We hire camera vehicles to film and broadcast crews who want low moving shots on grass, gravel and paving without laying track. Please design a tracked, radio-driven camera rover with a remote pan-and-tilt head.

1. Ten a year. It is a premium product: reliability comes before price.
2. It is built in our sheet-metal and machining shop. There is no money for hard tooling, and our nylon printer takes nothing longer than 300 mm.
3. With the head moving, at most 1,550 mm long, 1,150 mm wide and 1,400 mm high. At most 160 kg ready to work.
4. The camera is given: body 140 × 100 × 110 mm, 280 mm long with its lens, 2.8 kg, two 1/4-20 threads 30 mm apart underneath. Allow 1 kg of accessories on the lens.
5. Lens, when level, 0.9 to 1.2 m above ground. Pan 150° each way, tilt 40° down to 80° up, at 50°/s. With the lens ahead and 40° down, a shot reaching 25° below its axis must not show the deck.
6. Speed 1.6 m/s. It climbs a 20° slope without resting, holds there unpowered, and turns on the spot. Each track's driving axle takes 150 Nm peaks.
7. Mean ground pressure at most 12 kPa, for lawns. 90 mm clear under the belly, standing level.
8. 48 V, to suit our chargers, with 1,700 W at full power. Two hours' work per charge at a mean of 700 W, charged in place.
9. It works in rain. Small bumps must not jolt the picture, and the head's mounting must survive vertical jolts of 3 g.
10. A stop button on the vehicle halts every movement, and so does loss of the radio link. The picture stays on.
11. A handler may lean on the rear end with 200 N.

The designer's answer:

I measure x rearward from the front idler and z up from the ground.

**What the ground asks**

I size the drive at the full 160 kg, or 1,570 N. With a rolling resistance of a tenth of the weight, a 20° slope needs 1,570 × (0.342 + 0.094) = 684 N, or 342 N a track. Turning on the spot is as hard. With friction of 0.7 and 792 mm between idlers, the ground resists with 0.7 × 1,570 × 0.792 / 4 = 218 Nm. Tracks 810 mm apart then pull 269 N each, plus 78 N of rolling.

On a sprocket of 143 mm radius, both cases come to about 50 Nm a side.

For the lawn I count only the 402 mm between the first and last road wheels. Belts 150 mm wide would press with 13 kPa. I take 220 mm, which gives 8.9 kPa.

**Keeping the deck out of the shot**

A head over the middle of the tracks, at x 396, puts the least load on its mounting. Tilted 40° down, the front of the lens then sits 126 mm ahead of the pan axis, at z 935, and the lowest line of the shot falls at 65°. By the deck's front edge, 300 mm further ahead, that line has dropped 643 mm, to z 292. The deck is at 430, so it would be in the picture.

I therefore carry the head on an arm, with the pan axis at x −243. The price is an overhang of 340 mm from the arm's guides.

**Springing without slack belts**

Separately sprung road wheels would change the belt's path with every bump, and need sprung tensioners. Rigid track frames would send every kerb into the tub. I let each whole track frame swing ±4° about its own drive axis, so the sprocket keeps its distance from the wheels and belt tension does not change.

The frame turns on the axle tube in two acetal bushes. A coil-over strut of 90 N/mm acts 220 mm from that axis, giving 90 × 220² ≈ 4.4 kNm/rad, or 76 Nm a degree. Rated drive torque pitches the tub 0.7°, and the 150 Nm peak 2°. Full swing uses 15.4 of the strut's 18 mm each way. It adds 1.4 kN to an estimated 0.6 kN of weight, so the mountings are sized for 2 kN.

**Two long motors in a narrow tub**

Each 750 W gearmotor with brake and encoder is 85 + 105 + 35 + 22 = 247 mm long. Two in line need 494 mm, and the tub is 368 mm wide inside. So the motors lie staggered, 183 mm apart fore and aft, and 08B chains bring the power to the axles.

The 10:1 gearbox and the 14 and 35 teeth make 25:1. That gives 120 rpm, or 1.8 m/s, and 2.4 × 25 × 0.87 = 52 Nm continuous against the 50 needed. The 4 Nm brakes hold 100 Nm a side, or 700 N at the belt; the slope asks 269 N.

At 150 Nm the chain pulls 150 / 0.0707 = 2.1 kN, against about 18 kN to break it. The 25 mm shaft of 42CrMo4 sees 49 MPa in torsion. Twice the belt's peak pull, 2.1 kN, acting 70 mm outside the outer bearing, would bend it with 96 MPa. Its key bears on the hub with 12,000 / (42 × 3) = 95 MPa, against a yield of 240. Notched by its keyway, the shaft reaches about 330, against 750.

**A soft lift for an overhanging head**

Two 20 mm rods guide the arm through four ball bushings, 159 mm apart in height, with ±20 mm of travel. The spring, 4 mm wire with seven coils, gives 5.8 N/mm. Squeezed by 36 mm it carries 210 N, about 21 kg. That is a natural frequency near 2.6 Hz, and an oil damper inside the coil gives half of critical damping. Twelve rubber mounts take the finer vibration.

At 3 g, 22 kg on 340 mm makes 220 Nm. With the arm at the top, each rod bends with 110 / 0.322 × 0.131 = 45 Nm, or 57 MPa. Each 40 mm post passes up to 110 Nm to its foot, which pulls its M8 screw with 5.5 kN. A 10 mm plate spreads this to two square tubes welded across the tub.

**Pan and tilt**

Both axes use the same closed-loop stepper and two 3:1 belt stages. They give 0.75 × 9 × 0.9 = 6 Nm at 60°/s. One kilogram centred 20 mm ahead of the lens, 186 mm from the axis, asks 1.8 Nm of tilt if left unbalanced. Sliding the camera back 186 / 3.8 = 49 mm balances it, and the slot allows 50. Pan asks an estimated 1.1 Nm. A balanced ball needs no tilt brake.

Pan runs in two 6008 bearings. Tilt runs in one 6005 a side, one located and one free to slide, so the yoke cannot wedge them.

Leads through the pan spindle would twist 340° within a very short length. A bought slip ring under the base plate removes that twist. The tilt leads pass through a hollow trunnion and lie loose enough to turn.

**What ten a year allows**

Tub, hood and strut brackets are mostly 3 mm 5052 sheet, laser-cut, folded and welded, so a changed hole needs no new tool. Track frames are welded S355 tube and plate, each with a bolted 6061 carrier. Wheels are turned from PA6 rod and sprockets milled from polyethylene slab, as injection moulds are ruled out. Most turned and plate parts of the head are 6061, with 7075 for spindle and trunnions.

The ball is 324 mm across, too large for the printer, so each half is bonded from two PA12 quarters. The arm covers are 403 mm tall and are vacuum-formed in ASA. Rear frame and mast are slotted profile, which lets radios move without new parts.

**Power, stop and cables**

A 48 V, 30 Ah battery lies low in the tub. Full power is 1,700 / 48 = 35 A, behind a 60 A fuse. The button's two contacts and the receiver's relay are in series, and feed the contactor, both brakes and the relay for pan and tilt. Opening any of them stops all four drives. The camera's supply is separate.

Each voltage and kind of line has its own plug. The head's cables hang in loops that follow the lift.

**Assembly and service**

The tub gets its axles first, then motors and chains, then the electrics tray from below and the battery on its belly plate. Track frames slide onto the axle tubes. Belts go on from the side, before the outer wheels and sprockets. The hood comes down with the rear frame on it. Lift and pan base are built on the bench, and the yoke is then built up round the ball.

The tail hatch opens the drive bay, and the ball's front half comes off for the camera.

**Check against the brief**

- Printer: met, 269 mm at most. Volume and shop: open, as the arm covers need a soft mould and vacuum forming, which must be bought in. Cost: not costed. Wear life: to be worked out.
- Size: met. About 1,380 mm long over the turning yoke, 1,030 wide, and 1,260 high with the lift up and the ball tilted.
- Mass: 125 kg is planned, but adding up the pieces points to 143. Both are under 160; to be weighed.
- Camera: met, it fits the ball. Accessories: 1 kg can just be balanced, if it reaches no more than about 40 mm ahead of the lens.
- Lens height: met, 1,020 to 1,060 mm with the lens level. Pan ±170°, tilt −45° to +90°, 60°/s: met, with acceleration to be tested.
- Deck out of shot: met, as it lies 328 mm behind the lens. The yoke's own lip comes near the lowest line; to be tested.
- Speed: met, 1.8 m/s. Slope and turning: not shown, with only about 2 Nm to spare at the friction assumed; to be tested. A 13-tooth pinion would add 4 Nm and leave 1.67 m/s. Holding: missed, as a broken chain lets its side go. 150 Nm peaks: met on paper by the axle; the gearbox must be confirmed for 60 Nm. Stability on the slope, also in a sudden stop: to be worked out and tested.
- Ground pressure: met, 8.9 kPa. Belly: met, 105 mm level, though 69 mm at the front with the suspension fully pitched.
- Two hours: 1,440 / 700 = 2.06 h, with almost no reserve; to be tested. At 80 % of its capacity the battery gives 1.65 h, so 37 Ah is needed. Charging in place: met by the tail's socket, if the buyer's chargers suit LiFePO4; to be asked. 1,700 W: met, 35 A of the battery's 60.
- Rain and smoothness: to be tested, once the tail hatch and panes have gaskets, which the model lacks. 3 g vertically: not shown, as a hard hit on the lift's buffers can exceed it; that force must be worked out, and taller, softer buffers fitted to suit, as the upper ones can give only 4 mm. Sideways jolts, which twist the lift's posts, are to be tested.
- Stop, with the picture on: met by the circuit for the tracks, except on a slope with a broken chain. Pan and tilt have no brake, so how soon they come to rest is to be tested; if they run on, they need one.
- Leaning: 9 MPa in the rails, or 18 in one alone, against 170. The give of the deck sheet is to be tested.

Some weak spots stay open. Roll is not steadied, so the vehicle's roll reaches the picture; the head needs a roll axis, unless the buyer, still to be asked, does without. The belts have no tracking adjuster, and the mesh of sprocket and lugs needs a trial. Others I accept. Changing the battery needs trestles. Large plates are deburred by hand.

One I do not accept: a broken chain also loses that side's brake, and on a slope the vehicle could then swing round its other track. So holding is missed, and no vehicle is released until each drive shaft has a spring-applied brake of its own in the stop circuit. Each must hold at least 269 × 0.143 = 38.5 Nm. Still to be worked out are a brake that fits the drive bay, where the shaft ends leave 192 mm between them and the motors about 150 mm across; what carries its torque to the tub; a new way for the cables that run there; and its supply, as the stop circuit's 2 A fuse already feeds 1.2 A of coils. The model doesn't have these brakes: it has only those on the motors, which hold through the chains.

design.py (build123d, millimetres) builds the pieces and their assembly, and ends with product, the parts list, where each made piece names the folder of its shop programs. Its other words: bodies: what moves as one, the first standing still; joins: how the copies of a body hold; joints: a tree, each at 0 in the pose drawn; stops: copies that meet at the end of a range; loops: pins that close a linkage; couples: gears, screws, belts and cables; rolls: how it runs on the floor; springs: their two ends; cables: drawn only; order: each copy with the way it comes from, and how far; show: about six seconds of the product at work; along: threaded on before the wire is fixed; yearly: how many are made in a year; spec: the ratings, loads, sizes and flows of such a product; drives: what moves each axis; tools: tool points with their payload. Part 1 of 5:

FILE: design.py
"""Tracked camera rover: two sprung rubber-track units, a welded tub, and a pan-tilt head on a sprung lift."""

import functools
import math
from contextlib import contextmanager

from build123d import *

# x runs rearward from the front idler. A name that ends in _Y is a distance from the centre plane.
# Outlines are corners (x, y) or (x, y, radius); turned profiles are corners (r, z) or (r, z, chamfer).

# ---------------------------------------------------------------- standard parts
PITCH = {3: 0.5, 4: 0.7, 5: 0.8, 6: 1.0, 8: 1.25, 10: 1.5, 12: 1.75}
CLEAR = {3: 3.4, 4: 4.5, 5: 5.5, 6: 6.6, 8: 9, 10: 11, 12: 13}
CAP_HEAD = {3: (5.5, 2.5), 4: (7, 3), 5: (8.5, 4), 6: (10, 5), 8: (13, 6), 10: (16, 8), 12: (18, 10)}  # diameter, key
BUTTON_HEAD = {4: (7.6, 2.5), 5: (9.5, 3), 6: (10.5, 4), 8: (14, 5)}
COUNTERSINK = {4: 8.96, 5: 11.2, 8: 17.92}  # ISO 10642
DOWEL_D, DOWEL_L, DOWEL_DEPTH, DOWEL_DRILL = 5, 16, 13, (4.8, 15)  # ISO 2338 m6; the drill before the reamer, and its depth
LOCK_NUT = {4: (7, 3.2, 5), 6: (10, 5.2, 7), 8: (13, 6.8, 9.2)}  # across flats, hexagon, height
CLINCH = {4: (5.4, 7.9, 2), 6: (8.7, 11, 4)}  # self-clinching nuts: hole, outside, height
BEARINGS = {"6902": (15, 19.2, 28, 7), "6205": (25, 33.6, 52, 15), "6005": (25, 32, 47, 12),
            "6008": (40, 49, 68, 15), "688": (8, 10.6, 16, 5)}  # bore, inner ring, outside, width
TIGHT, PLAY = 0.02, 0.03  # of an N7 bearing seat and a P9 keyseat; of a pilot or a sliding ring in its H7 bore
FLOAT = 0.2  # keeps a pair of bearings from being wedged along the axis
SEAT_R = {number: (sizes[2] - (TIGHT if sizes[2] > 30 else TIGHT / 2)) / 2 for number, sizes in BEARINGS.items()}

# ---------------------------------------------------------------- track unit
SIDES = {"left": -1, "right": 1}
TRACK_Y, BELT_W, CARCASS, TREAD_H = 405, 220, 7, 11
TREAD_ROWS, TREAD_BLOCK = 60, 24
TREAD_BANDS = [(1, 28, 22, 0), (33, 69, 26, 30), (74, 110, 8, 52)]  # from, to, skew, lag behind the middle
LUGS, LUG_H, LUG_W, LUG_FOOT, LUG_TOP = 40, 20, 84, 26, 14
ROAD_R, IDLER_R, SPROCKET_R, WHEEL_W, WHEEL_GAP = 54, 86, 143, 24, 92
ROAD_Z = TREAD_H + CARCASS + ROAD_R
ROAD_FIRST, ROAD_STEP = 218, 134
ROAD_WHEELS = [(ROAD_FIRST + k * ROAD_STEP, ROAD_Z) for k in range(4)]
FRONT_IDLER, REAR_IDLER, DRIVE = (0, 105), (792, 107), (545, 270)
SINK = 0.4  # the loaded road wheels press into the rubber
TRACK = [(*FRONT_IDLER, IDLER_R), (*ROAD_WHEELS[0], ROAD_R - SINK), (*ROAD_WHEELS[-1], ROAD_R - SINK), (*REAR_IDLER, IDLER_R), (*DRIVE, SPROCKET_R)]
SWING = 4

WHEEL_HUB_R, WHEEL_DISH = 24, 2
# Each wheel sits on a metal hub with two 6902, between a flange and a circlip. The knurl grows the hub by 0.3, to 0.38 tight
WHEEL_SEAT_R, HUB_BARREL_R, HUB_TAIL, HUB_SEATS, HUB_KNURL = 17.46, 17.5, -8, (-1, 10), (1, 19)
WHEEL_HUB = [(SEAT_R["6902"], HUB_TAIL, 0.4), (HUB_BARREL_R, HUB_TAIL, 0.8), (HUB_BARREL_R, WHEEL_W - WHEEL_DISH), (WHEEL_HUB_R, WHEEL_W - WHEEL_DISH),
             (WHEEL_HUB_R, WHEEL_W, 0.5), (SEAT_R["6902"], WHEEL_W, 0.5), (SEAT_R["6902"], HUB_SEATS[1]), (12.5, HUB_SEATS[1]), (12.5, HUB_SEATS[0]),
             (SEAT_R["6902"], HUB_SEATS[0])]
WHEEL_GROOVE = (16.5, -1.6, 0)  # DIN 471-35: radius, from, to
WHEEL_SPACER = (15.2, 19, HUB_SEATS[1] - HUB_SEATS[0])  # bore, outside, length
ROAD_RIBS, ROAD_POCKET, ROAD_POCKET_DEPTH = 24, [(27, 0, 2), (39.5, 0, 3.5)], 8
ROAD_RIM_R, ROAD_SEAM_R, IDLER_GROOVES, RIM_GROOVE = 45, 48.5, (7, 15.5), (1.5, 0.8)  # a groove's width and depth
FRONT_SPOKES, REAR_SPOKES = (6, 12, 77), (10, 8, 66)  # count, width, radius inside the rim
SPOKE_ROOT_R, SPOKE_FILLET = 30, 4.5
# The cap's eight fingers snap 0.3 into the hub's groove, with a 30 degree lead and a 45 degree back
CAP_SPIGOT, CAP_GROOVE, CAP_SLITS, CAP_NOTCH = 6.4, (14.6, 17.4, 19.4), (8, 4), (7, 1.2)  # count and width; width and depth
CAP_BEAD = [(13.8, 0), (14.3, 0.9), (14.3, 1.5), (13.9, 1.9), (13.9, CAP_SPIGOT)]
CAP_CROWN = [(22, CAP_SPIGOT), (22, 9.5), (17, 11.3), (9, 12.3), (0, 12.3), (0, 7), (12.75, 7), (12.75, 0)]
AXLE_D, AXLE_HALF, AXLE_SHOULDER = 20, 62.8, WHEEL_GAP / 2 + HUB_TAIL
AXLE_END = [(AXLE_D / 2, AXLE_SHOULDER, 0.3), (7.5, AXLE_SHOULDER), (7.5, AXLE_HALF, 0.5), (0, AXLE_HALF)]
AXLE_BARREL = (25, 30)  # an idler's axle drops into a window of its tube with this

BEAM, BEAM_WALL, BEAM_R, BEAM_X = 50, 2, 4, (100, 815)
AXLE_START = [(r, -z, *chamfer_size) for r, z, *chamfer_size in AXLE_END[::-1]]
WHEEL_AXLE = [*AXLE_START, (AXLE_D / 2, BEAM / 2), (11, BEAM / 2), (11, BEAM / 2 + 3, 0.3), (AXLE_D / 2, BEAM / 2 + 3), *AXLE_END]  # its collar stops on the beam
IDLER_AXLE = [*AXLE_START, (AXLE_D / 2, -AXLE_BARREL[1] / 2), (AXLE_BARREL[0] / 2, -AXLE_BARREL[1] / 2, 1),
              (AXLE_BARREL[0] / 2, AXLE_BARREL[1] / 2, 1), (AXLE_D / 2, AXLE_BARREL[1] / 2), *AXLE_END]
SLIDE, SLIDE_WALL, SLIDE_R, SLIDE_X = 45, 3, 6, (-20, 186)
SLIDE_Z = ROAD_Z + BEAM / 2 - BEAM_WALL - SLIDE / 2
TENSION_TRAVEL, SLIDE_SCREWS, NUT_BAR = 40, (135, 165), (72, 20, 8)
TENSION_LUG_T, TENSION_LUG_H, TENSION_LUG_W, TENSION_OFFSET = 12, 32, 20, 10.6
TENSION_LUG_X, TENSION_PAD_X, TENSION_SCREW, TENSION_Z = 108, 60, 80, 89
WEB_T = 2
WEB = [(104, 85), (748, 85), (775, 185, 10), (690, 204, 10), (668, 160), (635, 108, 20), (400, 108, 20), (326, 165, 10),
       (336, 254), (292, 254, 10), (104, 115)]
WEB_WINDOW = [(222, 106), (328, 106), (268, 157), (220, 150)]
CARRIER_T, CARRIER_Y = 12, 336
CARRIER = [(290, 166, 14), (332, 166, 10), (380, 134, 20), (707, 134, 8), (707, 200, 8), (682, 200, 10), (600, 340, 40), (495, 340, 40), (332, 236, 10), (290, 236, 14)]
CARRIER_WINDOW = [(470, 156), (636, 156), (636, 194), (470, 194)]
RIB_T, RIB_X, RIB_Z, RIB_PAD, RIB_BOLTS = 6, (419, 684), (53, 198), (46, 60), (30, 42)
RIB_W = TRACK_Y - BEAM / 2 - WEB_T - CARRIER_Y - CARRIER_T - RIB_T
RIB_PADS = [(x, RIB_Z[1] - RIB_PAD[1] / 2) for x in RIB_X]
PIVOT_Y, PIVOT_L, PIVOT_BOLTS, PIVOT_PILOT_R = 256, 84, (55, 6), 45  # the pilot clears the 87 that the circlip needs when spread
PIVOT_HUB = [(37.5, 0, 0.6), (43, 0, 1), (43, 68), (64, 68, 1), (64, 80, 0.5), (PIVOT_PILOT_R, 80), (PIVOT_PILOT_R, PIVOT_L, 0.5), (37.5, PIVOT_L, 0.6)]
PIVOT_BUSH = [(35.1, -2, 0.4), (40, -2, 0.3), (40, 0), (37.545, 0), (37.545, 30, 0.6), (35.1, 30, 0.4)]  # 0.09 tight; the bore closes to 0.1 of play

STRUT_Y, STRUT_FOOT, STRUT_TOP, STRUT_EYE_W = 225, (316, 196), (335, 385), 20
STRUT_L = math.dist(STRUT_FOOT, STRUT_TOP)
STRUT_SEAT = 30
STRUT_SPRING = dict(wire=8, outer=52, fitted_length=125)  # 90 N/mm; its tender coils lie shut under the weight, and keep it seated in droop
STRUT_PIN, STRUT_BUSH_D, STRUT_NUT = 12, 16, (16, 20, 10)  # press nut: hole, outside, height
STUD_L = CARRIER_Y - STRUT_Y - STRUT_EYE_W / 2 - 0.2
STUD_TAIL = TRACK_Y - BEAM / 2 - WEB_T - CARRIER_Y  # through the carrier, up to the web
STUD_THREAD = (-STUD_TAIL, -9.5)
STRUT_STUD = [(0, -STUD_TAIL), (8, -STUD_TAIL, 1.3), (8, -6), (9.97, -6, 0.5), (9.97, 0), (19, 0, 0.5), (19, 5), (13, 12), (10, STUD_L), (6.98, STUD_L),
              (6.98, STUD_L + STRUT_EYE_W + 0.4, 0.5), (0, STUD_L + STRUT_EYE_W + 0.4)]

# ---------------------------------------------------------------- track drive
SPROCKET_Y, SPROCKET_W, SPROCKET_TEETH, TOOTH_W = 380, 80, 16, 18
SPROCKET_CORE, SPROCKET_RING, SPROCKET_FILLET = (120, 40), (80, 90), 5.5  # radius and width; inner and outer radius
TOOTH_SLOPE = [(100, 68), (SPROCKET_R + 1, 46)]  # (radius, height) at the top and the foot of a tooth's slope
SPROCKET_WEB, SPROCKET_SEAT_R, SPROCKET_BOLTS = (56, 72), 79.1, (29, 8)
SLEEVE_D, SLEEVE_FLANGE = 11, 1.5
STAR_WINDOW = [(38, 0), (74, -23), (74, 23)]
HUB_Y, HUB_FLOOR = 341, 65
SPROCKET_HUB = [(12.5, 0, 0.5), (15.4, 0), (15.4, 1), (20, 1, 0.8), (20, 19), (37, 60), (37, 89), (79, 89, 0.5), (79, 95, 1),
                (18, 95, 0.5), (18, HUB_FLOOR), (12.5, HUB_FLOOR)]
TUBE_Y, TUBE_BOLTS, TUBE_FLANGE, TUBE_SEATS = 172, (53, 6), (15, 27), (15, 154)
AXLE_TUBE = [(SEAT_R["6205"], 0, 0.6), (35, 0, 1), (35, TUBE_FLANGE[0]), (64, TUBE_FLANGE[0], 0.5), (64, TUBE_FLANGE[1], 1), (40, TUBE_FLANGE[1]),
             (40, 81.8, 0.5), (35, 81.8), (35, 178, 1), (SEAT_R["6205"], 178, 0.8), (SEAT_R["6205"], TUBE_SEATS[1] - FLOAT),
             (23, TUBE_SEATS[1] - FLOAT), (23, TUBE_SEATS[0]), (SEAT_R["6205"], TUBE_SEATS[0])]
TUBE_GROOVE = (33.5, 170.2, 172.85)  # DIN 471-70
SHAFT_Y, SHAFT_L, SHAFT_D = 108.5, 297, 25
SHAFT_COLLAR = [TUBE_Y + seat - SHAFT_Y for seat in TUBE_SEATS]
DRIVE_SHAFT = [(0, 0), (SHAFT_D / 2, 0, 1), (SHAFT_D / 2, SHAFT_COLLAR[0]), (15, SHAFT_COLLAR[0], 0.3), (15, SHAFT_COLLAR[1], 0.3),
               (SHAFT_D / 2, SHAFT_COLLAR[1]), (SHAFT_D / 2, SHAFT_L, 1), (0, SHAFT_L)]
KEY_W, KEY_H, KEY_FLOOR, KEYWAY_TOP = 8, 7, 8.5, 15.8  # DIN 6885 A
SHAFT_KEYS = {"Wheel key": (50, 28), "Hub key": (50, 269)}  # length, middle; 95 MPa at 150 N m
SHAFT_SPACER = [(12.6, 0, 0.3), (16, 0, 0.3), (16, 10, 0.3), (12.6, 10, 0.3)]
END_WASHER_D, END_WASHER_T = 34, 4
CHAIN_PITCH, CHAIN_LINKS, CHAIN_TEETH, CHAIN_CENTRES, CHAIN_DROP = 12.7, 46, (14, 35), 129.5, 45  # ISO 606 08B-1
CHAIN_Y, CHAIN_WHEEL_W, CHAIN_WHEEL_L, PINION_L = 158.5, 7, 54, 28
CHAIN_LEAN = math.degrees(math.acos((CHAIN_TEETH[1] - CHAIN_TEETH[0]) * CHAIN_PITCH / math.tau / CHAIN_CENTRES))
GUARD_T, GUARD_SPAN, GUARD_SCREWS = 2, (26, 106), [(99, 40), (99, 92)]
GUARD = [(108, -GUARD_T / 2), (86, -GUARD_T / 2), (86, -39)]
GEARBOX_Y, GEARBOX_BOLTS, GEARBOX_PILOT, MOTOR_SQUARE = 127, (35, 4), 60, 80
GEARBOX_L, MOTOR_L, BRAKE_L, ENCODER_L = 85, 105, 35, 22
MOTOR_DX = CHAIN_CENTRES * math.cos(math.radians(CHAIN_DROP))
MOTOR_Z = DRIVE[1] - CHAIN_CENTRES * math.sin(math.radians(CHAIN_DROP))
MOTOR_PLATE_T, MOTOR_POST_D, CHAIN_TAKE_UP = 5, 18, 4
MOTOR_POSTS = [(150, -48), (176, 16), (112, 56)]  # from the drive axis, x toward the pinion

# ---------------------------------------------------------------- chassis
SKIN, WALL_Y, FLOOR_Z, DECK_Z, LEDGE_Z = 3, 187, 117, 430, 304
NOSE_X, BULKHEAD_X, TAIL_X = -38, -9, 707
SIDE_WALL = [(10, 110), (712, 110), (712, 330), (655, 421), (-13, 421), (-13, LEDGE_Z), (-43, LEDGE_Z), (-73, 196), (-48, 180), (-48, 152)]
WALL_WINDOWS = [[(135, 292), (255, 292), (190, 232)], [(122, 270), (185, 208), (150, 204), (106, 245)], [(5, 280), (82, 280), (60, 216), (32, 207)]]
PANE_T, SIDE_PANE = 2, [(-31, 270), (24, 188), (200, 188), (278, 270), (278, 304), (100, 304), (70, 343), (52, 343), (10, 304), (-31, 293)]
SIDE_PANE_SCREWS = [(-21, 284), (25, 295), (89, 295), (118, 295), (134, 276), (268, 279), (116, 222), (79, 240), (34, 197)]
PANE_TOP_SCREW = (61, 334)  # sunk, as the hood's skirt slides down over it
SIDE_RIB_X, SIDE_RIB_W, SIDE_RIB_Z = (160, 319), 8, 308
WALL_GROMMET, GROMMET_HOLE = (273, 356), 32
CROSS_BARS, CROSS_BAR_D = [(545, 166), (470, 332), (620, 332)], 16  # they tie the two doublers together
HOOD_SCREWS = [(143, 322), (250, 408), (500, 372), (630, 372)]
FLOOR_PAN = [(NOSE_X + SKIN / 2, LEDGE_Z - SKIN), (NOSE_X + SKIN / 2, 155), (14, FLOOR_Z - SKIN / 2),
             (TAIL_X - SKIN / 2, FLOOR_Z - SKIN / 2), (TAIL_X - SKIN / 2, 328), (647, 421.5)]  # floor and tail
TAIL_SEAL = (10, 364, 8)  # foam between the tail's edge and the hood
NOSE_WINDOW = [(-78, 276), (-78, 222), (-55, 204), (55, 204), (78, 222), (78, 276)]
NOSE_PANE, NOSE_PANE_Z = (318, 136), 231
NOSE_PANE_SCREWS = [(0, 286), *[(k * y, z) for y, z in ((84, 290), (143, 290), (150, 172)) for k in (-1, 1)]]
ISOLATOR_AT, CHARGE_AT, PANEL_SCREWS = (25, 272), (-55, 272), [(-22, 0), (22, 0)]  # y, z on the tail hatch
FUSE_HOLDER = ((98, 272), (56, 44, 44), True)  # inside the hatch
HATCH, HATCH_T, HATCH_Z, HATCH_OPENING, HATCH_SCREWS = (344, 194), 2, 224, (290, 170), (320, 150)
DOUBLER_T = 10
DOUBLER_Y = WALL_Y - SKIN - DOUBLER_T
DOUBLER = [(532, 150, 10), (558, 150, 10), (616, 250, 30), (640, 348, 14), (462, 348, 30), (324, 414, 16), (306, 376, 16), (464, 300, 20),
           (474, 250, 30)]
HOOD_Y = WALL_Y + SKIN
HOOD_SKIRT = [(-30, 440), (-30, 306), (156, 306), (156, 332), (222, 396, 6), (303, 396, 6), (303, 358), (365, 358), (365, 396, 6),
              (420, 396, 6), (470, 352), (692, 352), (652, 416), (652, 440)]
SKIRT_WINDOW = [(2, 316), (106, 316), (106, 412), (2, 412)]
DECK_GROMMET, DECK_CLIPS = (590, 60), [(350, 60), (490, 60)]
DECK_LEADS = {"head": (7, (-6, 0)), "link": (6, (4, -6)), "receiver": (5, (4, 6))}  # diameter and place in the grommet
CORNER_T, CORNER_X, CORNER_Z, CORNER_RETURN = 3, (-41, 132), (306, 428), 50
CORNER_SLOT, CORNER_SLOT_AT = (30, 5), (18, 373)
CORNER_WINDOWS = [[(12, 411), (26, 386), (87, 386), (101, 411)], [(13, 319), (98, 319), (100, 335), (92, 366), (24, 366), (14, 335)]]
STRUT_BRACKET_W, STRUT_BRACKET_GAP, STRUT_BRACKET_Z = 46, 64, (366, 428)
STRUT_SPACER_L = (STRUT_BRACKET_GAP - STRUT_EYE_W) / 2 - 0.1
STRUT_SPACER = [(6.1, 0, 0.3), (10, 0, 0.8), (10, STRUT_SPACER_L, 0.3), (STRUT_BUSH_D / 2 - PLAY, STRUT_SPACER_L),
                (STRUT_BUSH_D / 2 - PLAY, STRUT_BRACKET_GAP / 2, 0.4), (6.1, STRUT_BRACKET_GAP / 2, 0.3)]  # two meet inside the eye, which turns on them
BUMPER_D, BUMPER_WALL, BUMPER_R, BUMPER_X, BUMPER_Y, BUMPER_Z = 32, 1.5, 64, (-78, 56), 268, 160
BUMPER_BRACKET_H, BUMPER_BOLTS = 56, [(88, BUMPER_Z), (124, BUMPER_Z)]
TOW_EYE_X, TOW_EYE_T = 2, 4
BATTERY, BATTERY_X, BATTERY_SCREWS = (230, 330, 170), 170, (160, 240)
PAD, PAD_GAP, PAD_X = (16, 300, 8), 5.8, 102  # foam, squeezed by 28 %
TRAY_T, TRAY_HALF, TRAY_W = 3, 120, 340
BELLY_X, BELLY_OPENING, BELLY_Z = (19, 352), (45, 322), FLOOR_Z - SKIN - TRAY_T
BELLY_W, BELLY_SEAL = 365, (BELLY_X[1] - BELLY_X[0], 12, 4)  # foam along both edges, squeezed by 25 %
KEYHOLE_D, KEYHOLE_RUN = 12, 11  # the belly plate hangs on its slackened screws until it is slid back
TRAY_Z = BELLY_Z + PAD_GAP + BATTERY[2] + TRAY_T
BELLY_BOLTS, TRAY_BOLTS = ([(x, y) for x in (30, 338) for y in row] for row in ((-140, 0, 140), (-70, 70)))
FOOT_T = 5
# Bought boxes with two screw feet: centre, size, whether the feet lie along x.
TRAY_UNITS = {"Motor driver": ((212, -85), (130, 130, 40), False), "Contactor": ((256, 36), (42, 42, 58), False),
              "Converter 24 V": ((198, 85), (56, 110, 32), False), "Converter 12 V": ((100, -85), (56, 90, 28), False)}
VEHICLE_BOARD, VEHICLE_BOARD_AT, HEAD_BOARD, HEAD_BOARD_Y, BOARD_T, BOARD_INSET, BOARD_LIFT = (90, 130), (112, 80), (96, 72), -88, 1.6, 5, 6
# A gasketed cover shuts the vehicle board in; each lead has a sealed socket over its header
CONTROL_ROOM, CONTROL_WALL, CONTROL_ROOF, CONTROL_FLANGE, CONTROL_SCREWS = (95, 135, 37), 2.5, 3, (108, 170, 5), (60, 158)
CONTROL_GASKET, CONTROL_REBATE, PANEL_THREAD, PANEL_SOCKET_H, PANEL_TAIL = (3, 2), 1.4, (16, 1.5), 10, 8  # gasket: width, thickness
CONTROL_TOP, CONTROL_COLUMN, CONTROL_PITCH = CONTROL_ROOM[2] + CONTROL_ROOF, 35, 23
CONTROL_COLUMNS = {-1: {"driver": "Signal", "sensors": "Signal", "stop 2": "Stop", "stop 1": "Stop", "receiver": "Signal"},
                   1: {"contactor": "Coil", "right brake": "Coil", "left brake": "Coil", "head": "Supply", "in": "Supply"}}
CONTROL_SOCKETS = {lead: (f"{kind} socket", (side * CONTROL_COLUMN, (k - 2) * CONTROL_PITCH))
                   for side, column in CONTROL_COLUMNS.items() for k, (lead, kind) in enumerate(column.items())}
STOP_BOX, STOP_BOX_AT, STOP_BUTTON_OFFSET = (102, 66, 38), (84, 348), 14
DRIVE_CAMERA_AT = (-20, -32)

# ---------------------------------------------------------------- rear frame, shelf and mast
PROFILE, SLOT_W, SLOT_LIP, SLOT_ROOM, SLOT_DEPTH, PROFILE_CORE = 32, 6.2, 2, 13, 8.5, 6.8
RAIL_X, RAIL_Y = (146, 919), HOOD_Y - PROFILE / 2
RAIL_SCREWS = (180, 400, 620)
MEMBER_X = (248, 542, RAIL_X[1] - PROFILE / 2)
GUSSET, GUSSET_W, GUSSET_T, GUSSET_HOLE = 32, 26, 4, 16
MAST_X, MAST_TOP = MEMBER_X[1] + PROFILE, 817
SHELF_Z, SHELF_T, SHELF_X, SHELF_Y = DECK_Z + 2 * PROFILE, 6, (152, 556), 184
SHELF_SCREWS = [(MEMBER_X[0], -168), (MEMBER_X[0], 168), (MEMBER_X[1], -80), (MEMBER_X[1], 80)]
SHELF_UNITS = {"Head power unit": ((215, -20), (96, 200, 135), False), "Video converter": ((192, -152), (56, 34, 28), True),
               "Video encoder": ((308, -25), (66, 200, 100), False), "Link unit": ((392, -35), (72, 180, 58), False)}
TRANSMITTER, TRANSMITTER_AT = (62, 64, 30), (MAST_X + 10, 768)
RECEIVER, RECEIVER_Z = (44, 50, 46), 596
ANTENNA_REACH, HOLDER_T, HOLDER_ARM, HOLDER_DROP = 38, 8, 13, 18
COVER_T, COVER_AT, COVER_SLOPE = 1.5, (100, 630), 11
COVER_SCREWS, COVER_CORDS, COVER_CORD_Z = [(150, -70), (150, 70)], [(462, -72), (462, 72)], 603
# Along the hem: station, half width at the hem, half width of the flat top, height, depth of the folds.
COVER_ROWS = [(0, 170, 116, None, 0), (50, 179, 116, None, -4), (110, 170, 108, 132, 0), (180, 180, 102, 114, -5),
              (250, 169, 100, 90, 0), (320, 173, 96, 67, -4), (376, 156, 88, 34, 0)]

# ---------------------------------------------------------------- head mount
POST_PLATE_T = 10
POST_Z = DECK_Z + POST_PLATE_T
POST_PLATE = [(-24, -132), (84, -132), (96, -178), (143, -178), (143, -80), (150, -72), (150, 72), (143, 80), (143, 178), (96, 178), (84, 132), (-24, 132)]
DECK_BEAMS = {"Front deck beam": (16, 116), "Rear deck beam": (122, 160)}  # x, and y of the post plate's bolts
DECK_BEAM, RIVET_NUT = (30, 2, 3), (11, 16, 15, 1.5)  # size, wall, radius; hole, length, flange, its height
DECK_BEAM_Z = DECK_Z - SKIN - RIVET_NUT[3] - DECK_BEAM[0] / 2
POST_PLATE_BOLTS = [(x, k * y) for x, y in DECK_BEAMS.values() for k in (-1, 1)]
POST, POST_AT, POST_TOP, POST_CORE = 40, (126, 45), 762, 6.8
ROD_D, ROD_AT = 20, (97, 100)
CAP_PLATE_T, CAP_PLATE_X, CAP_PLATE_Y, STUB_ANTENNA_AT = 8, (74, 164), 114, (86, 18)
LIFT, LIFT_BUFFER = 20, (19.6, 38, 6)  # free travel each way; a rubber ring at each end: bore, outside, height
BLOCK, BLOCK_H, BLOCK_Z, BLOCK_HOLES = 40, 52, (551, POST_TOP - LIFT_BUFFER[2] - LIFT - 26), (30, 38)
BUSHING, BUSHING_SEAT = (ROD_D + 0.04, 28, 30), 27.99  # KH 2030, in a bore of 28 K7
STOP_SLEEVE_L = BLOCK_Z[0] - BLOCK_H / 2 - LIFT - LIFT_BUFFER[2] - POST_Z
STOP_SLEEVE = [(10.05, 0, 0.6), (14, 0, 0.5), (14, STOP_SLEEVE_L - 10), (LIFT_BUFFER[1] / 2, STOP_SLEEVE_L - 5), (LIFT_BUFFER[1] / 2, STOP_SLEEVE_L, 0.5),
               (10.05, STOP_SLEEVE_L, 0.6)]
CHEEK_T, CHEEK_Y, ARM_TOP = 8, ROD_AT[1] - BLOCK / 2, 634
BUFFER_STROKE = 4  # the upper buffers give this much before a cheek can meet the cap plate
CHEEK_TOP = POST_TOP - LIFT - BUFFER_STROKE
CHEEK = [(-352, 585, 8), (30, 585, 30), (52, 523, 8), (119, 523), (119, CHEEK_TOP), (50, CHEEK_TOP, 8), (36, 648, 25), (-110, 648), (-128, ARM_TOP), (-352, ARM_TOP, 8)]
CHEEK_SLOTS, ARM_SPACERS, ARM_SPACER_D = (-88, -58, -28), [(-321 + 54 * k, 598) for k in range(3)], 16
CAN_X, CAN_D, CAN_WALL, CAN_TOP, FOOT_BOLTS = 17, 55, 4, 556, (34, 4)
CAN_DRAIN = (3, 11)  # diameter, height
BRIDGE, BRIDGE_Z, BRIDGE_BOLT = (80, 20), 607, 26
FOOT_FLANGE, FOOT_FLOOR, FOOT_SEAT = 7, 12, 16
DAMPER_D, DAMPER_BODY, DAMPER_L, DAMPER_STUD = 22, 95, 125, 12  # the oil damper stands inside the spring
SPRING_FOOT = [(4, 0), (40, 0, 0.5), (40, FOOT_FLANGE, 1), (23.4, FOOT_FLANGE), (23.4, FOOT_SEAT, 1), (17.5, FOOT_SEAT), (17.5, 24, 1),
               (DAMPER_D / 2 + 1, 24), (DAMPER_D / 2 + 1, FOOT_FLOOR), (4, FOOT_FLOOR)]
LIFT_SPRING = dict(wire=4, outer=44, active_coils=7, free_length=108, fitted_length=72)
PLUNGER_L = BRIDGE_Z - BRIDGE[1] / 2 - POST_Z - FOOT_SEAT - LIFT_SPRING["fitted_length"]
PLUNGER_ROOF, PLUNGER_SCREWS = FOOT_FLOOR + DAMPER_L - FOOT_SEAT - LIFT_SPRING["fitted_length"], [(0, -15), (0, 15)]
PLUNGER = [(DAMPER_D / 2 + 1, -8), (17.5, -8, 1), (17.5, 0), (23.2, 0, 1), (23.2, PLUNGER_L, 0.5), (4, PLUNGER_L), (4, PLUNGER_ROOF), (DAMPER_D / 2 + 1, PLUNGER_ROOF)]
DECK_UNITS = {"Satellite antenna": ((26, -160), (44, 34, 16), True)}
PLATE_UNITS = {"Inclination sensor": ((72, -56), (24, 28, 16), False)}
PAN_X, PAN_POSE = -243, 44
HANDLE_BAR, HANDLE_BAR_X, HANDLE_BAR_L = (25, 8), 85, 450
HANDLE_D, HANDLE_WALL, HANDLE_Y, HANDLE_L = 25, 4, 212, 230
PILLAR_D, PILLAR_H, PILLAR_Y = 16, 30, 96
RING_T, RING_R, RING_Z = 5, (108, 146), ARM_TOP + HANDLE_BAR[1] + PILLAR_H
MOUNTS, MOUNT_H = (128, 12), 15

# ---------------------------------------------------------------- head
PLATE_T, BASE_R, BASE_GROMMET, BASE_CABLE_HOLE = 6, 116, 22, (62, 18)
BASE_Z = RING_Z + RING_T + MOUNT_H + PLATE_T
DRUM_R, DRUM_H, DRUM_BOLTS, DRUM_SEATS, DRUM_SOCKET = 112, 36, (108, 6), (46, 51), (-45, 16, 20)  # socket: angle, height, hole
PAN_DRUM = [(104, 0, 0.5), (DRUM_R, 0, 0.5), (DRUM_R, DRUM_H, 0.5), (42, DRUM_H), (42, 66, 1), (SEAT_R["6008"], 66, 0.6), (SEAT_R["6008"], DRUM_SEATS[1]),
            (31, DRUM_SEATS[1]), (31, DRUM_SEATS[0]), (SEAT_R["6008"], DRUM_SEATS[0]), (SEAT_R["6008"], 32, 0.6), (104, 32)]
DRUM_WINDOW, DRUM_WINDOWS = (80, 24), (195, 255)  # width and height; angles: fingers guide and feel the belts here
DRUM_LID_T, DRUM_LID_SPAN, DRUM_LID_Z, DRUM_LID_SCREWS = 2, (161, 128), 29.5, [168 + 19 * k for k in range(7)]
PAN_SPACER = (40.2, 48, DRUM_SEATS[1] - DRUM_SEATS[0])  # takes the nut's force past the balls
NUT_THREAD, NUT_PITCH, NUT_H = 25, 1.5, 7  # KM5 locknut
SPINDLE_TOP, SPINDLE_BOLTS, SPINDLE_THREAD = 77, (30, 6), (7, 17)
SPINDLE_NOSE_R, SPINDLE_NOSE_Z, SPINDLE_NOTCH = 11, 1, (4, 5.5)  # a plain nose below the thread; width and depth of the notch that turns the slip ring
PAN_SPINDLE = [(8, SPINDLE_NOSE_Z, 0.5), (SPINDLE_NOSE_R, SPINDLE_NOSE_Z, 0.5), (SPINDLE_NOSE_R, SPINDLE_THREAD[0]), (12.5, SPINDLE_THREAD[0], 1),
               (12.5, 31.5), (20, 31.5, 0.6), (20, 66), (23.5, 66), (23.5, 69), (38, 69, 0.5), (38, SPINDLE_TOP, 0.5),
               (15, SPINDLE_TOP), (15, 83, 0.6), (8, 83, 1)]
# A capsule slip ring hangs under the base plate, on the pan axis. Its sizes count from the plate's underside
SLIP_RING_D, SLIP_RING_L, SLIP_RING_PILOT, SLIP_RING_HOLE = 25, 45, 5, 25.3
SLIP_RING_FLANGE, SLIP_RING_BOLTS, SLIP_RING_ANGLE = (58, 28, 4), (23, 2), 45  # the flange lies across the pan motor's corner
SLIP_ROTOR_D, SLIP_ROTOR_Z, SLIP_PIN_D, SLIP_PIN_Z = 13, (-40, 14), 3, 10
STATOR_LEADS_Z, ROTOR_LEADS_Z = -PLATE_T - SLIP_RING_L, BASE_Z - PLATE_T + SLIP_ROTOR_Z[1]  # where its leads leave: from the plate's top, and from the ground
BELT_PITCH, PULLEY_TEETH, PITCH_LINE, TIMING_BELT_W, GROOVE_R, GROOVE_DEPTH = 5, (16, 48), 0.57, 9, 1.6, 2.1  # HTD 5M
PULLEY_R = [n * BELT_PITCH / math.tau - PITCH_LINE for n in PULLEY_TEETH]
PULLEY_W, STAGE_1, STAGE_2 = 11, 4, 16  # width; where each stage's teeth start above the motor plate
COUNTER_L = STAGE_2 + PULLEY_W - STAGE_1
COUNTER_PULLEY = [(SEAT_R["688"], 0, 0.3), (PULLEY_R[1], 0), (PULLEY_R[1], PULLEY_W), (PULLEY_R[0], PULLEY_W), (PULLEY_R[0], COUNTER_L),
                  (SEAT_R["688"], COUNTER_L, 0.3), (SEAT_R["688"], COUNTER_L - 5), (6.5, COUNTER_L - 5), (6.5, 5), (SEAT_R["688"], 5)]
STUD_TOP = STAGE_1 + COUNTER_L + 2 * FLOAT
COUNTER_STUD = [(2.5, 0), (10, 0, 0.3), (10, 2, 0.3), (5.1, 2), (5.1, STAGE_1), (4, STAGE_1), (4, STUD_TOP, 0.3), (2.5, STUD_TOP)]
PULLEY_BOSS, PULLEY_KEYWAY_TOP, MAGNET_R, MAGNET_HOLE = 2, 14.8, 30, 6.1
OUTPUT_PULLEY = [(12.51, 0, 0.5), (PULLEY_R[1], 0), (PULLEY_R[1], PULLEY_W), (15.5, PULLEY_W), (15.5, PULLEY_W + PULLEY_BOSS), (12.51, PULLEY_W + PULLEY_BOSS, 0.5)]
PAN_CENTRES, TILT_CENTRES, BELT_TAKE_UP = 62.2, 135.1, 3  # belts of 295 and 435; stud and motor slide in slots
PAN_STOP, STOP_PIN_L = (108, 50), 55  # radius and angle; the stops stand 5 degrees past each range
TILT_STOP_R, TILT_STOP_PIN, TILT_STOP_LUGS = 62, 67.5, (8, 172)
PAN_MOTOR_R, PAN_MOTOR_ANGLE, HOME_ANGLE = 57, -45, 90
PAN_COUNTER_ANGLE = PAN_MOTOR_ANGLE - math.degrees(math.acos(PAN_MOTOR_R / 2 / PAN_CENTRES))
STEPPER, STEPPER_L, STEPPER_HOLES, STEPPER_PILOT, STEPPER_FLANGE, STEPPER_SHAFT = 57, 78, 47.14, 38.1, 5, 21  # NEMA 23
NUT_PLATE_T = 3
TILT_Z, YOKE_Z, ARM_Y = 1040, 737, 135
CROSSPIECE_T, CROSSPIECE_W, CROSSPIECE_Z, CROSSPIECE_SCREWS = 12, 160, BASE_Z + SPINDLE_TOP, (-70, -46, 46, 70)
CROSSPIECE_DOWELS = (-58, 58)
ARM_TOP_R, ARM_HALF, ARM_WIDEST_Z = 100, 136, 850  # a yoke arm from the side
ARM_T, ARM_KNEE_Z, ARM_KNEE_R, ARM_EDGE_R, SHELL_T = 69, 820, 240, 80, 3  # and from the front
ARM_SCREWS, ARM_SPACER_L = [(15, 992), (-15, 970), (12, 950), (5, 858), (-3, 825)], 60
ARM_PLUGS, PLUG_HOLE, ARM_INSET, ARM_SEAL, ARM_SEAL_Z = [(0, 885), (0, 1053)], 9, 5.8, (2, 4), 826  # below the seal the arm drains
SEAM, GASKET_T = 0.7, 1  # foam in the seams of saddle and ball, squeezed by 30 %
# Across the yoke: station, half depth at the foot and at the lip, height of the lip and of the floor.
SADDLE_ROWS = [(SEAM - ARM_Y, 123, 133, 820, 843), (0, 134, 142, 800, 822), (ARM_Y - SEAM, 123, 133, 820, 843)]
SADDLE_BEVEL, SADDLE_SCREW = 36, (62, 100)
HOUSING_BOLTS, HOUSING_PILOT, TRUNNION_BOLTS, TRUNNION_PILOT, TRUNNION_Y, TRUNNION_THREAD = (34, 4), 52, (28, 4), 31, 116, (51, 61)
# The driven side's bearing is held between a shim and a circlip; the other slides in its housing.
TILT_SEAT, TILT_FLOAT, TILT_SEAT_R, TILT_GROOVE = 4, 1, (BEARINGS["6005"][2] + TIGHT) / 2, (24.75, 16, 17.85)  # 47 H7; DIN 472-47
TILT_HOUSING = [(16.5, 0, 0.5), ((HOUSING_PILOT - PLAY) / 2, 0, 0.6), ((HOUSING_PILOT - PLAY) / 2, PLATE_T), (40, PLATE_T, 0.3), (40, 11, 0.5), (28, 11), (28, 20, 0.5),
                (TILT_SEAT_R, 20, 0.6), (TILT_SEAT_R, TILT_SEAT - TILT_FLOAT), (20.5, TILT_SEAT - TILT_FLOAT), (20.5, 2), (16.5, 2)]
TRUNNION_SHOULDER, TRUNNION_SPACER = ARM_Y + TILT_SEAT - TRUNNION_Y, (25.2, 31, 4)
TRUNNION = [(8, 0, 1), (35, 0, 0.5), (35, 8, 0.5), ((TRUNNION_PILOT - PLAY) / 2, 8), ((TRUNNION_PILOT - PLAY) / 2, TRUNNION_SHOULDER, 0.6),
            (12.5, TRUNNION_SHOULDER), (12.5, TRUNNION_THREAD[1], 1), (8, TRUNNION_THREAD[1], 1)]
BALL_Y, BALL_R, BALL_OPENING, BALL_BOSS = 124, 162, 82, 12
LATCH_X, LATCH_LEAN, LATCH_SEAT, LATCH_RECESS, TONGUE_W, TONGUE_R = -19, 35, 157, (24, 11), 16, (144, 153)
DOME_R, DOME_H, DOME_OPENING = 212, 252, (150, 160)
DOME_ROWS = [(-60, 91, 87, 146), (-215, 78, 74, 78)]  # station, half width, height of the corners and of the crown
SNOUT_R, SNOUT_X, WINDOW_D, WINDOW_T = 68, 174, 120, 3
BALL_CHEEK_T, BALL_CHEEK_R, BALL_SCREWS = 5, 102, (90, 8)
FAN, FAN_HOLES, VENT_D, VENTS = (40, 20), 32, 36, [(-57, 0), (57, 0)]  # air enters at one cheek and leaves at the other, in the lee of the arms
CRADLE_T, CRADLE_W, CRADLE_DROP, CRADLE_SCREWS, CRADLE_DOWELS = 10, 70, 55, (-14, 14), (-28, 28)
CRADLE_Z, CRADLE_SLOT, CRADLE_WINDOW, CRADLE_WINDOW_Y = -CRADLE_DROP - CRADLE_T / 2, (-65, 22), (42, 42), 81
GYRO = ((0, -42), (20, 20, 10), True)
CAMERA, CAMERA_X, CAMERA_SCREWS, CAMERA_SCREW_L, CAMERA_TRIM = (140, 100, 110), -55, (-25, 5), 19, 10  # trim: slid ahead to balance the ball
CAMERA_THREAD = (6.35, 1.27)  # 1/4-20 UNC
PULLEY_KEY, SPINDLE_KEY_AT, TRUNNION_KEY_AT = (10, 4, 10.5), 23, 45  # length, width, floor
ARM_CABLE_HOLE = (40, 816)

# ---------------------------------------------------------------- plugs and sockets
UP, DOWN, AHEAD, ASTERN, LEFT, RIGHT = (0, 0, 1), (0, 0, -1), (-1, 0, 0), (1, 0, 0), (0, -1, 0), (0, 1, 0)
# Each voltage, pole and kind of line has a plug that fits no other socket: thread, pitch, diameter, length, angle of the second key.
PLUGS = {"Power plug": (16, 1, 19, 26, 90), "Minus plug": (16, 1, 19, 26, 180), "Motor plug": (28, 1, 34, 52, 120),
         "Signal plug": (12, 1, 14, 20, 70), "Battery plug": (12, 1, 14, 20, 110), "Supply plug": (12, 1, 14, 20, 150), "Link plug": (12, 1, 14, 20, 190),
         "Coil plug": (12, 1, 14, 20, 230), "Stop plug": (12, 1, 14, 20, 270),
         "Video plug": (11.11, 0.907, 14, 20, None), "Antenna plug": (6.35, 0.706, 9, 20, None)}  # TNC 7/16-28 and SMA 1/4-36
PLUG_NOSE, PLUG_KEY_R = 10, 3

# The sockets of each bought unit, in its own coordinates: plug, place and the way that they face.
SOCKETS = {
    "Battery": {"plus": ("Power", (115, 50, 120), ASTERN), "charge": ("Battery", (115, 0, 120), ASTERN), "minus": ("Minus", (115, -70, 120), ASTERN)},
    "Fuse holder": {"in": ("Power", (14, -10, 44), UP), "out": ("Power", (-14, -10, 44), UP),
                    "small in": ("Battery", (-14, 12, 44), UP), "small out": ("Battery", (14, 12, 44), UP)},
    "Contactor": {"out": ("Power", (21, -6, 14), ASTERN), "in": ("Power", (21, 6, 38), ASTERN), "coil": ("Coil", (-10, -10, 58), UP)},
    "Motor driver": {"plus": ("Power", (65, 51, 19), ASTERN), "minus": ("Minus", (65, 30, 19), ASTERN),
                     "left motor": ("Motor", (65, 0, 19), ASTERN), "right motor": ("Motor", (65, -38, 19), ASTERN),
                     "left encoder": ("Signal", (41, 20, 40), UP), "right encoder": ("Signal", (41, -20, 40), UP),
                     "commands": ("Signal", (-41, 20, 40), UP), "return": ("Battery", (-8, 50, 40), UP)},
    "Motor stator": {"phases": ("Motor", (0, 40, -60), RIGHT)},
    "Motor brake": {"coil": ("Coil", (0, 42, 17), RIGHT)},
    "Motor encoder": {"out": ("Signal", (0, 34, 12), RIGHT)},
    "Converter 24 V": {"plus": ("Battery", (14, 10, 32), UP), "minus": ("Battery", (14, -40, 32), UP), "onward": ("Battery", (-14, -40, 32), UP),
                       "board": ("Supply", (0, 42, 32), UP)},
    "Converter 12 V": {"in": ("Battery", (10, 30, 28), UP), "link": ("Link", (10, -15, 28), UP), "camera": ("Link", (-28, 20, 13), AHEAD)},
    **{f"{kind} socket": {"out": (kind, (0, 0, PANEL_SOCKET_H), UP)} for kind in ("Signal", "Stop", "Coil", "Supply")},
    "Head power unit": {"in": ("Supply", (20, 100, 30), RIGHT), "link": ("Signal", (0, -100, 104), LEFT), "video out": ("Video", (-35, -100, 104), LEFT),
                        "head": ("Supply", (0, -70, 135), UP), "video in": ("Video", (26, -84, 135), UP)},
    "Video converter": {"in": ("Video", (-10, 0, 28), UP), "out": ("Video", (14, 0, 28), UP)},
    "Video encoder": {"in": ("Video", (-16, -100, 80), LEFT), "out": ("Link", (14, -100, 60), LEFT)},
    "Link unit": {"in": ("Link", (36, 35, 25), ASTERN), "transmitter": ("Link", (36, 65, 40), ASTERN), "antenna": ("Antenna", (36, -5, 40), ASTERN),
                  "head": ("Signal", (36, -70, 34), ASTERN), "encoder": ("Link", (22, -90, 22), LEFT), "stub": ("Antenna", (0, 35, 58), UP)},
    "Transmitter": {"in": ("Link", (1, 44, 15), RIGHT)},
    "Receiver": {"out": ("Signal", (12, -25, 26), LEFT)}}


# ================================================================ sketches and features
SIDE_VIEW = Plane.XZ  # x along, y up; extrudes toward -y
LOW = (Align.CENTER, Align.CENTER, Align.MIN)
HIGH = (Align.CENTER, Align.CENTER, Align.MAX)


def polar(radius, angle):
    return radius * math.cos(math.radians(angle)), radius * math.sin(math.radians(angle))


def bolt_circle(radius, count, start=0, centre=(0, 0)):
    return [(centre[0] + x, centre[1] + y) for x, y in (polar(radius, start + 360 * k / count) for k in range(count))]


def four(width, height, centre=(0, 0)):
    return [(centre[0] + i * width / 2, centre[1] + k * height / 2) for i in (-1, 1) for k in (-1, 1)]


def board_holes(size, centre=(0, 0)):
    return four(size[0] - 2 * BOARD_INSET, size[1] - 2 * BOARD_INSET, centre)


def feet(centre, size, along_x):
    """The two screw holes of a bought box."""
    return [(centre[0] + k * (size[0] / 2 + 6) * along_x, centre[1] + k * (size[1] / 2 + 6) * (not along_x)) for k in (-1, 1)]


def chamfered(corners):
    """A turned profile with its chamfers drawn in."""
    points = []
    for before, corner, after in zip([corners[-1], *corners], corners, [*corners[1:], corners[0]]):
        if len(corner) == 2:
            points.append(corner)
            continue
        for other in (before, after):
            share = corner[2] / math.dist(corner[:2], other[:2])
            points.append(tuple(c + (o - c) * share for c, o in zip(corner[:2], other)))
    return points


def outline(corners, radius=0, plane=Plane.XY):
    """A polygon with rounded corners."""
    with BuildSketch(plane) as sketch:
        with BuildLine():
            points = [c[:2] for c in corners]
            area = sum(a[0] * b[1] - a[1] * b[0] for a, b in zip(points, [*points[1:], points[0]]))
            Polyline(points if area > 0 else points[::-1], close=True)
        make_face()
        for corner in corners:
            if size := (corner[2] if len(corner) > 2 else radius):
                fillet(sketch.vertices().sort_by_distance((*corner[:2], 0))[0], size)
    return sketch.sketch


def half_section(corners):
    """A turned profile, to be revolved about Z."""
    return outline(chamfered(corners), plane=Plane.XZ)


def ring_section(inner, outer, start, end):
    return half_section([(inner, start), (outer, start), (outer, end), (inner, end)])


def bent_section(middle, thickness, plane=Plane.XY):
    """The section of a folded sheet, from the corners of its middle line."""
    radius = 1.5 * thickness
    points = [Vector(*p) for p in middle]
    ways = [(b - a).normalized() for a, b in zip(points, points[1:])]
    faces = []
    for side in (1, -1):
        corners = []
        for point, arrive, leave in zip(points, [ways[0], *ways], [*ways, ways[-1]]):
            mitre = Vector(-arrive.Y - leave.Y, arrive.X + leave.X) / (1 + arrive.dot(leave))
            corner, turn = point + mitre * side * thickness / 2, arrive.cross(leave).Z * side
            corners.append((corner.X, corner.Y, 0 if abs(turn) < 1e-9 else radius + thickness * (turn < 0)))
        faces += corners[::side]
    return outline(faces, plane=plane)


def holes(diameter, points, plane=Plane.XY, depth=None):
    """Holes square to a plane: right through, or so deep below it."""
    with Locations(*[plane.location * Pos(*p) for p in points]):
        Cylinder(diameter / 2, depth or 2000, align=HIGH if depth else Align.CENTER, mode=Mode.SUBTRACT)


def tapped(size, depth, points, plane):
    """Blind threads, with the tap drill three pitches deeper."""
    holes(size, points, plane, depth)
    holes(round(size - PITCH[size], 1), points, plane, depth + 3 * PITCH[size])


def countersunk(size, points, plane):
    with Locations(*[plane.location * Pos(*p) for p in points]):
        CounterSinkHole(CLEAR[size] / 2, COUNTERSINK[size] / 2, counter_sink_angle=90)


def dowelled_ends(half, thickness, screws, dowels):
    """Both milled ends of a plate that spaces the tilt bearings."""
    reamed, drilled = (DOWEL_D - TIGHT) / 2, DOWEL_DRILL[0] / 2
    seat = half_section([(0, 0), (reamed, 0), (reamed, -DOWEL_DEPTH), (drilled, -DOWEL_DEPTH), (drilled, -DOWEL_DEPTH - 0.5), (0, -DOWEL_DRILL[1])])
    for side in (-1, 1):
        end = facing((0, side * half, thickness / 2), (0, side, 0))
        tapped(5, 12, [(x, 0) for x in screws], end)
        for place in (end.location * Pos(X=x) for x in dowels):
            revolve(place * seat, Axis(place), mode=Mode.SUBTRACT)


def facing(origin, normal):
    """A face's plane; its x runs along X, or along Y on faces that look along X."""
    return Plane(origin, x_dir=(0, 1, 0) if abs(normal[0]) == 1 else (1, 0, 0), z_dir=normal)


def wraps(wheels):
    """For a belt anticlockwise round wheels (x, y, r): the angles at which it meets and leaves each."""
    leave = [math.degrees(math.atan2(b[1] - a[1], b[0] - a[0]) - math.acos((a[2] - b[2]) / math.dist(a[:2], b[:2])))
             for a, b in zip(wheels, [*wheels[1:], wheels[0]])]
    return [(on, on + (off - on) % 360) for on, off in zip([leave[-1], *leave], leave)]


def on_rim(wheel, angle, grow=0):
    return Vector(*wheel[:2]) + Vector(*polar(wheel[2] + grow, angle))


def belt_loop(wheels, grow=0):
    """The area inside a belt."""
    arcs = [[on_rim(wheel, a, grow) for a in (on, (on + off) / 2, off)] for wheel, (on, off) in zip(wheels, wraps(wheels))]
    with BuildSketch() as sketch:
        with BuildLine():
            for arc, following in zip(arcs, [*arcs[1:], arcs[0]]):
                ThreePointArc(*arc)
                Line(arc[2], following[0])
        make_face()
    return sketch.sketch


def belt_stations(wheels, count, lag=0):
    """Even places along a belt, x outward, counted from the middle of its wrap on the last wheel."""
    spans, angles = [], wraps(wheels)
    for wheel, following, (on, off) in zip(wheels, [*wheels[1:], wheels[0]], angles):
        spans.append((wheel, on, math.radians(off - on) * wheel[2], (on_rim(following, off) - on_rim(wheel, off)).length))
    length = sum(arc + straight for _, _, arc, straight in spans)
    stations = []
    for k in range(count):
        run = (lag + k * length / count - spans[-1][3] - spans[-1][2] / 2) % length
        for wheel, on, arc, straight in spans:
            if run <= arc + straight:
                stations.append(Pos(*wheel[:2]) * Rot(Z=on + math.degrees(min(run, arc) / wheel[2])) * Pos(wheel[2], max(run - arc, 0)))
                break
            run -= arc + straight
    return stations


def turned(profile):
    """A piece that is one revolve."""
    with BuildPart() as piece:
        revolve(half_section(profile), Axis.Z)
    return piece.part


def plain_ring(bore, outside, height):
    with BuildPart() as ring:
        revolve(ring_section(bore / 2, outside / 2, 0, height), Axis.Z)
    return ring.part


def spacer_profile(bore, outside, length):
    return [(bore / 2, 0, 0.3), (outside / 2, 0, 0.3), (outside / 2, length, 0.3), (bore / 2, length, 0.3)]


def strip(length, width, thickness, radius=2):
    with BuildPart() as piece:
        with BuildSketch():
            RectangleRounded(length, width, radius)
        extrude(amount=thickness)
    return piece.part


def tie_bar(diameter, length, thread, depth):
    """Round bar, tapped at both ends."""
    with BuildPart() as bar:
        Cylinder(diameter / 2, length, align=LOW)
        tapped(thread, depth, [(0, 0)], Plane.XY.offset(length))
        tapped(thread, depth, [(0, 0)], Plane.YX)
    return bar.part


# ================================================================ track unit
def wheel_profile(radius, rim):
    dish = WHEEL_W - WHEEL_DISH
    return [(radius, 0, 2), (radius, WHEEL_W, 2), (rim, WHEEL_W), (rim, dish), (WHEEL_SEAT_R, dish, 0.8), (WHEEL_SEAT_R, 0)]


def wheel_blank(radius, rim):
    return turned(wheel_profile(radius, rim))


def make_road_wheel():
    with BuildPart() as wheel:
        add(wheel_blank(ROAD_R, ROAD_RIM_R))
        with BuildSketch(Plane.XY.offset(WHEEL_W - WHEEL_DISH)):
            pocket = belt_loop(ROAD_POCKET)
            with PolarLocations(0, ROAD_RIBS):
                add(pocket)
        extrude(amount=-ROAD_POCKET_DEPTH, mode=Mode.SUBTRACT)
        revolve(ring_section(ROAD_SEAM_R - RIM_GROOVE[0] / 2, ROAD_SEAM_R + RIM_GROOVE[0] / 2, WHEEL_W - RIM_GROOVE[1], WHEEL_W), Axis.Z, mode=Mode.SUBTRACT)
    return wheel.part


def spoke_window(count, width, rim):
    """The opening between two spokes, about the x axis."""
    apex = width / 2 / math.sin(math.pi / count)
    reach, spread = polar(2 * rim, 180 / count)
    with BuildSketch() as window:
        Circle(rim)
        Circle(SPOKE_ROOT_R, mode=Mode.SUBTRACT)
        Polygon((apex, 0), (apex + reach, -spread), (apex + reach, spread), align=None, mode=Mode.INTERSECT)
        fillet(window.vertices(), SPOKE_FILLET)
    return window.sketch


def idler(spokes, grooves=()):
    with BuildPart() as wheel:
        add(wheel_blank(IDLER_R, spokes[2] + 2))
        with BuildSketch():
            window = spoke_window(*spokes)
            with PolarLocations(0, spokes[0]):
                add(window)
        extrude(amount=WHEEL_W, mode=Mode.SUBTRACT)
        for z in grooves:
            revolve(ring_section(IDLER_R - RIM_GROOVE[1], IDLER_R + 1, z, z + RIM_GROOVE[0]), Axis.Z, mode=Mode.SUBTRACT)
    return wheel.part


def make_front_idler():
    return idler(FRONT_SPOKES)


def make_rear_idler():
    return idler(REAR_SPOKES, IDLER_GROOVES)


def make_wheel_hub():
    with BuildPart() as hub:
        revolve(half_section(WHEEL_HUB), Axis.Z)
        revolve(ring_section(13, *CAP_GROOVE), Axis.Z, mode=Mode.SUBTRACT)
        revolve(ring_section(WHEEL_GROOVE[0], WHEEL_HUB_R, *WHEEL_GROOVE[1:]), Axis.Z, mode=Mode.SUBTRACT)
    return hub.part


def make_wheel_spacer():
    return turned(spacer_profile(*WHEEL_SPACER))


def cap_notch():
    """Takes a screwdriver under the cap's rim."""
    with BuildSketch() as notch:
        with Locations((22, 0)):
            SlotOverall(CAP_NOTCH[0] + 3, CAP_NOTCH[0])
    return notch.sketch


def make_wheel_cap():
    with BuildPart() as cap:
        revolve(half_section([*CAP_BEAD, *CAP_CROWN]), Axis.Z)
        with PolarLocations(CAP_BEAD[0][0], CAP_SLITS[0]):
            Box(4, CAP_SLITS[1], CAP_SPIGOT, align=LOW, mode=Mode.SUBTRACT)
        extrude(cap_notch(), CAP_SPIGOT + CAP_NOTCH[1], mode=Mode.SUBTRACT)
    return cap.part


def hollow_axle(profile):
    with BuildPart() as axle:
        revolve(half_section(profile), Axis.Z)
        holes(6.8, [(0, 0)])
        for end in (Plane.XY, Plane.YX):
            holes(8, [(0, 0)], end.offset(AXLE_HALF), 19)
    return axle.part


def make_wheel_axle():
    return hollow_axle(WHEEL_AXLE)


def make_idler_axle():
    return hollow_axle(IDLER_AXLE)


def axle_seat(x):
    """A window in a tube's top: the axle's barrel lies on its two long edges, and between its ends."""
    with BuildSketch() as seat:
        with Locations((x, 0)):
            RectangleRounded(math.sqrt(AXLE_BARREL[0] ** 2 - AXLE_D ** 2), AXLE_BARREL[1] + 0.2, 1.6)
    return seat.sketch


def box_tube(size, wall, radius, span):
    with BuildPart() as tube:
        with BuildSketch(Plane.YZ.offset(span[0])):
            RectangleRounded(size, size, radius)
            RectangleRounded(size - 2 * wall, size - 2 * wall, radius - wall, mode=Mode.SUBTRACT)
        extrude(amount=span[1] - span[0])
    return tube.part


def tension_slot():
    with BuildSketch() as slot:
        with Locations((sum(SLIDE_SCREWS) / 2, 0)):
            SlotCenterToCenter(SLIDE_SCREWS[1] - SLIDE_SCREWS[0] + TENSION_TRAVEL, CLEAR[8])
    return slot.sketch


def make_track_beam():
    with BuildPart() as beam:
        add(box_tube(BEAM, BEAM_WALL, BEAM_R, BEAM_X))
        holes(AXLE_D, [(x, 0) for x, _ in ROAD_WHEELS], SIDE_VIEW)
        extrude(tension_slot(), BEAM, mode=Mode.SUBTRACT)
        extrude(axle_seat(REAR_IDLER[0]), BEAM, mode=Mode.SUBTRACT)
    return beam.part


def make_tension_slide():
    with BuildPart() as slide:
        add(box_tube(SLIDE, SLIDE_WALL, SLIDE_R, SLIDE_X))
        holes(CLEAR[8], [(x, 0) for x in SLIDE_SCREWS], Plane.XY.offset(SLIDE / 2), SLIDE_WALL)
        extrude(axle_seat(FRONT_IDLER[0]), SLIDE, mode=Mode.SUBTRACT)
    return slide.part


def make_nut_bar():
    """Welded into the slide's mouth, for the clamp screws"""
    with BuildPart() as bar:
        with BuildSketch():
            with Locations((SLIDE_X[1] - NUT_BAR[0] / 2, 0)):
                RectangleRounded(*NUT_BAR[:2], 3)
        extrude(amount=NUT_BAR[2])
        holes(8, [(x, 0) for x in SLIDE_SCREWS])
    return bar.part


def make_tension_lug():
    with BuildPart() as lug:
        extrude(outline([(0, -TENSION_LUG_H / 2), (TENSION_LUG_W, -TENSION_LUG_H / 2, 5), (TENSION_LUG_W, TENSION_LUG_H / 2, 5), (0, TENSION_LUG_H / 2)]), TENSION_LUG_T)
        holes(12, [(TENSION_OFFSET, 0)])
    return lug.part


def make_tension_pad():
    with BuildPart() as pad:
        extrude(outline([(0, -15), (TENSION_LUG_W + 1, -15, 5), (TENSION_LUG_W + 1, 15, 5), (0, 15)]), TENSION_LUG_T)
    return pad.part


def make_frame_web():
    with BuildPart() as web:
        extrude(outline(WEB, 4), WEB_T)
        extrude(outline(WEB_WINDOW, 4), WEB_T, mode=Mode.SUBTRACT)
        for x in RIB_X:  # tabs down the beam's side, under the ribs
            extrude(outline([(x - 12, RIB_Z[0] - 2, 3), (x + 12, RIB_Z[0] - 2, 3), (x + 12, 90), (x - 12, 90)]), WEB_T)
        holes(CLEAR[6], [STRUT_FOOT])
    return web.part


def make_carrier():
    """Leads the track's camber moment and the strut's force to the pivot hub."""
    with BuildPart() as carrier:
        extrude(outline(CARRIER), CARRIER_T)
        extrude(outline(CARRIER_WINDOW, 15), CARRIER_T, mode=Mode.SUBTRACT)
        holes(2 * PIVOT_PILOT_R + 0.3, [DRIVE])
        holes(CLEAR[8], bolt_circle(*PIVOT_BOLTS, centre=DRIVE))
        holes(CLEAR[6], [hole for pad in RIB_PADS for hole in four(*RIB_BOLTS, pad)])
        holes(20, [STRUT_FOOT])
    return carrier.part


def make_frame_rib():
    with BuildPart() as rib:
        Box(RIB_W, RIB_Z[1] - RIB_Z[0], RIB_T)
    return rib.part


def make_rib_pad():
    with BuildPart() as pad:
        with BuildSketch():
            RectangleRounded(*RIB_PAD, 5)
        extrude(amount=RIB_T)
        holes(6, four(*RIB_BOLTS))
    return pad.part


def make_strut_stud():
    with BuildPart() as stud:
        revolve(half_section(STRUT_STUD), Axis.Z)
        tapped(8, 19, [(0, 0)], Plane.XY.offset(STRUT_STUD[-1][1]))
        tapped(6, 12, [(0, 0)], Plane.YX.offset(STUD_TAIL))
    return stud.part
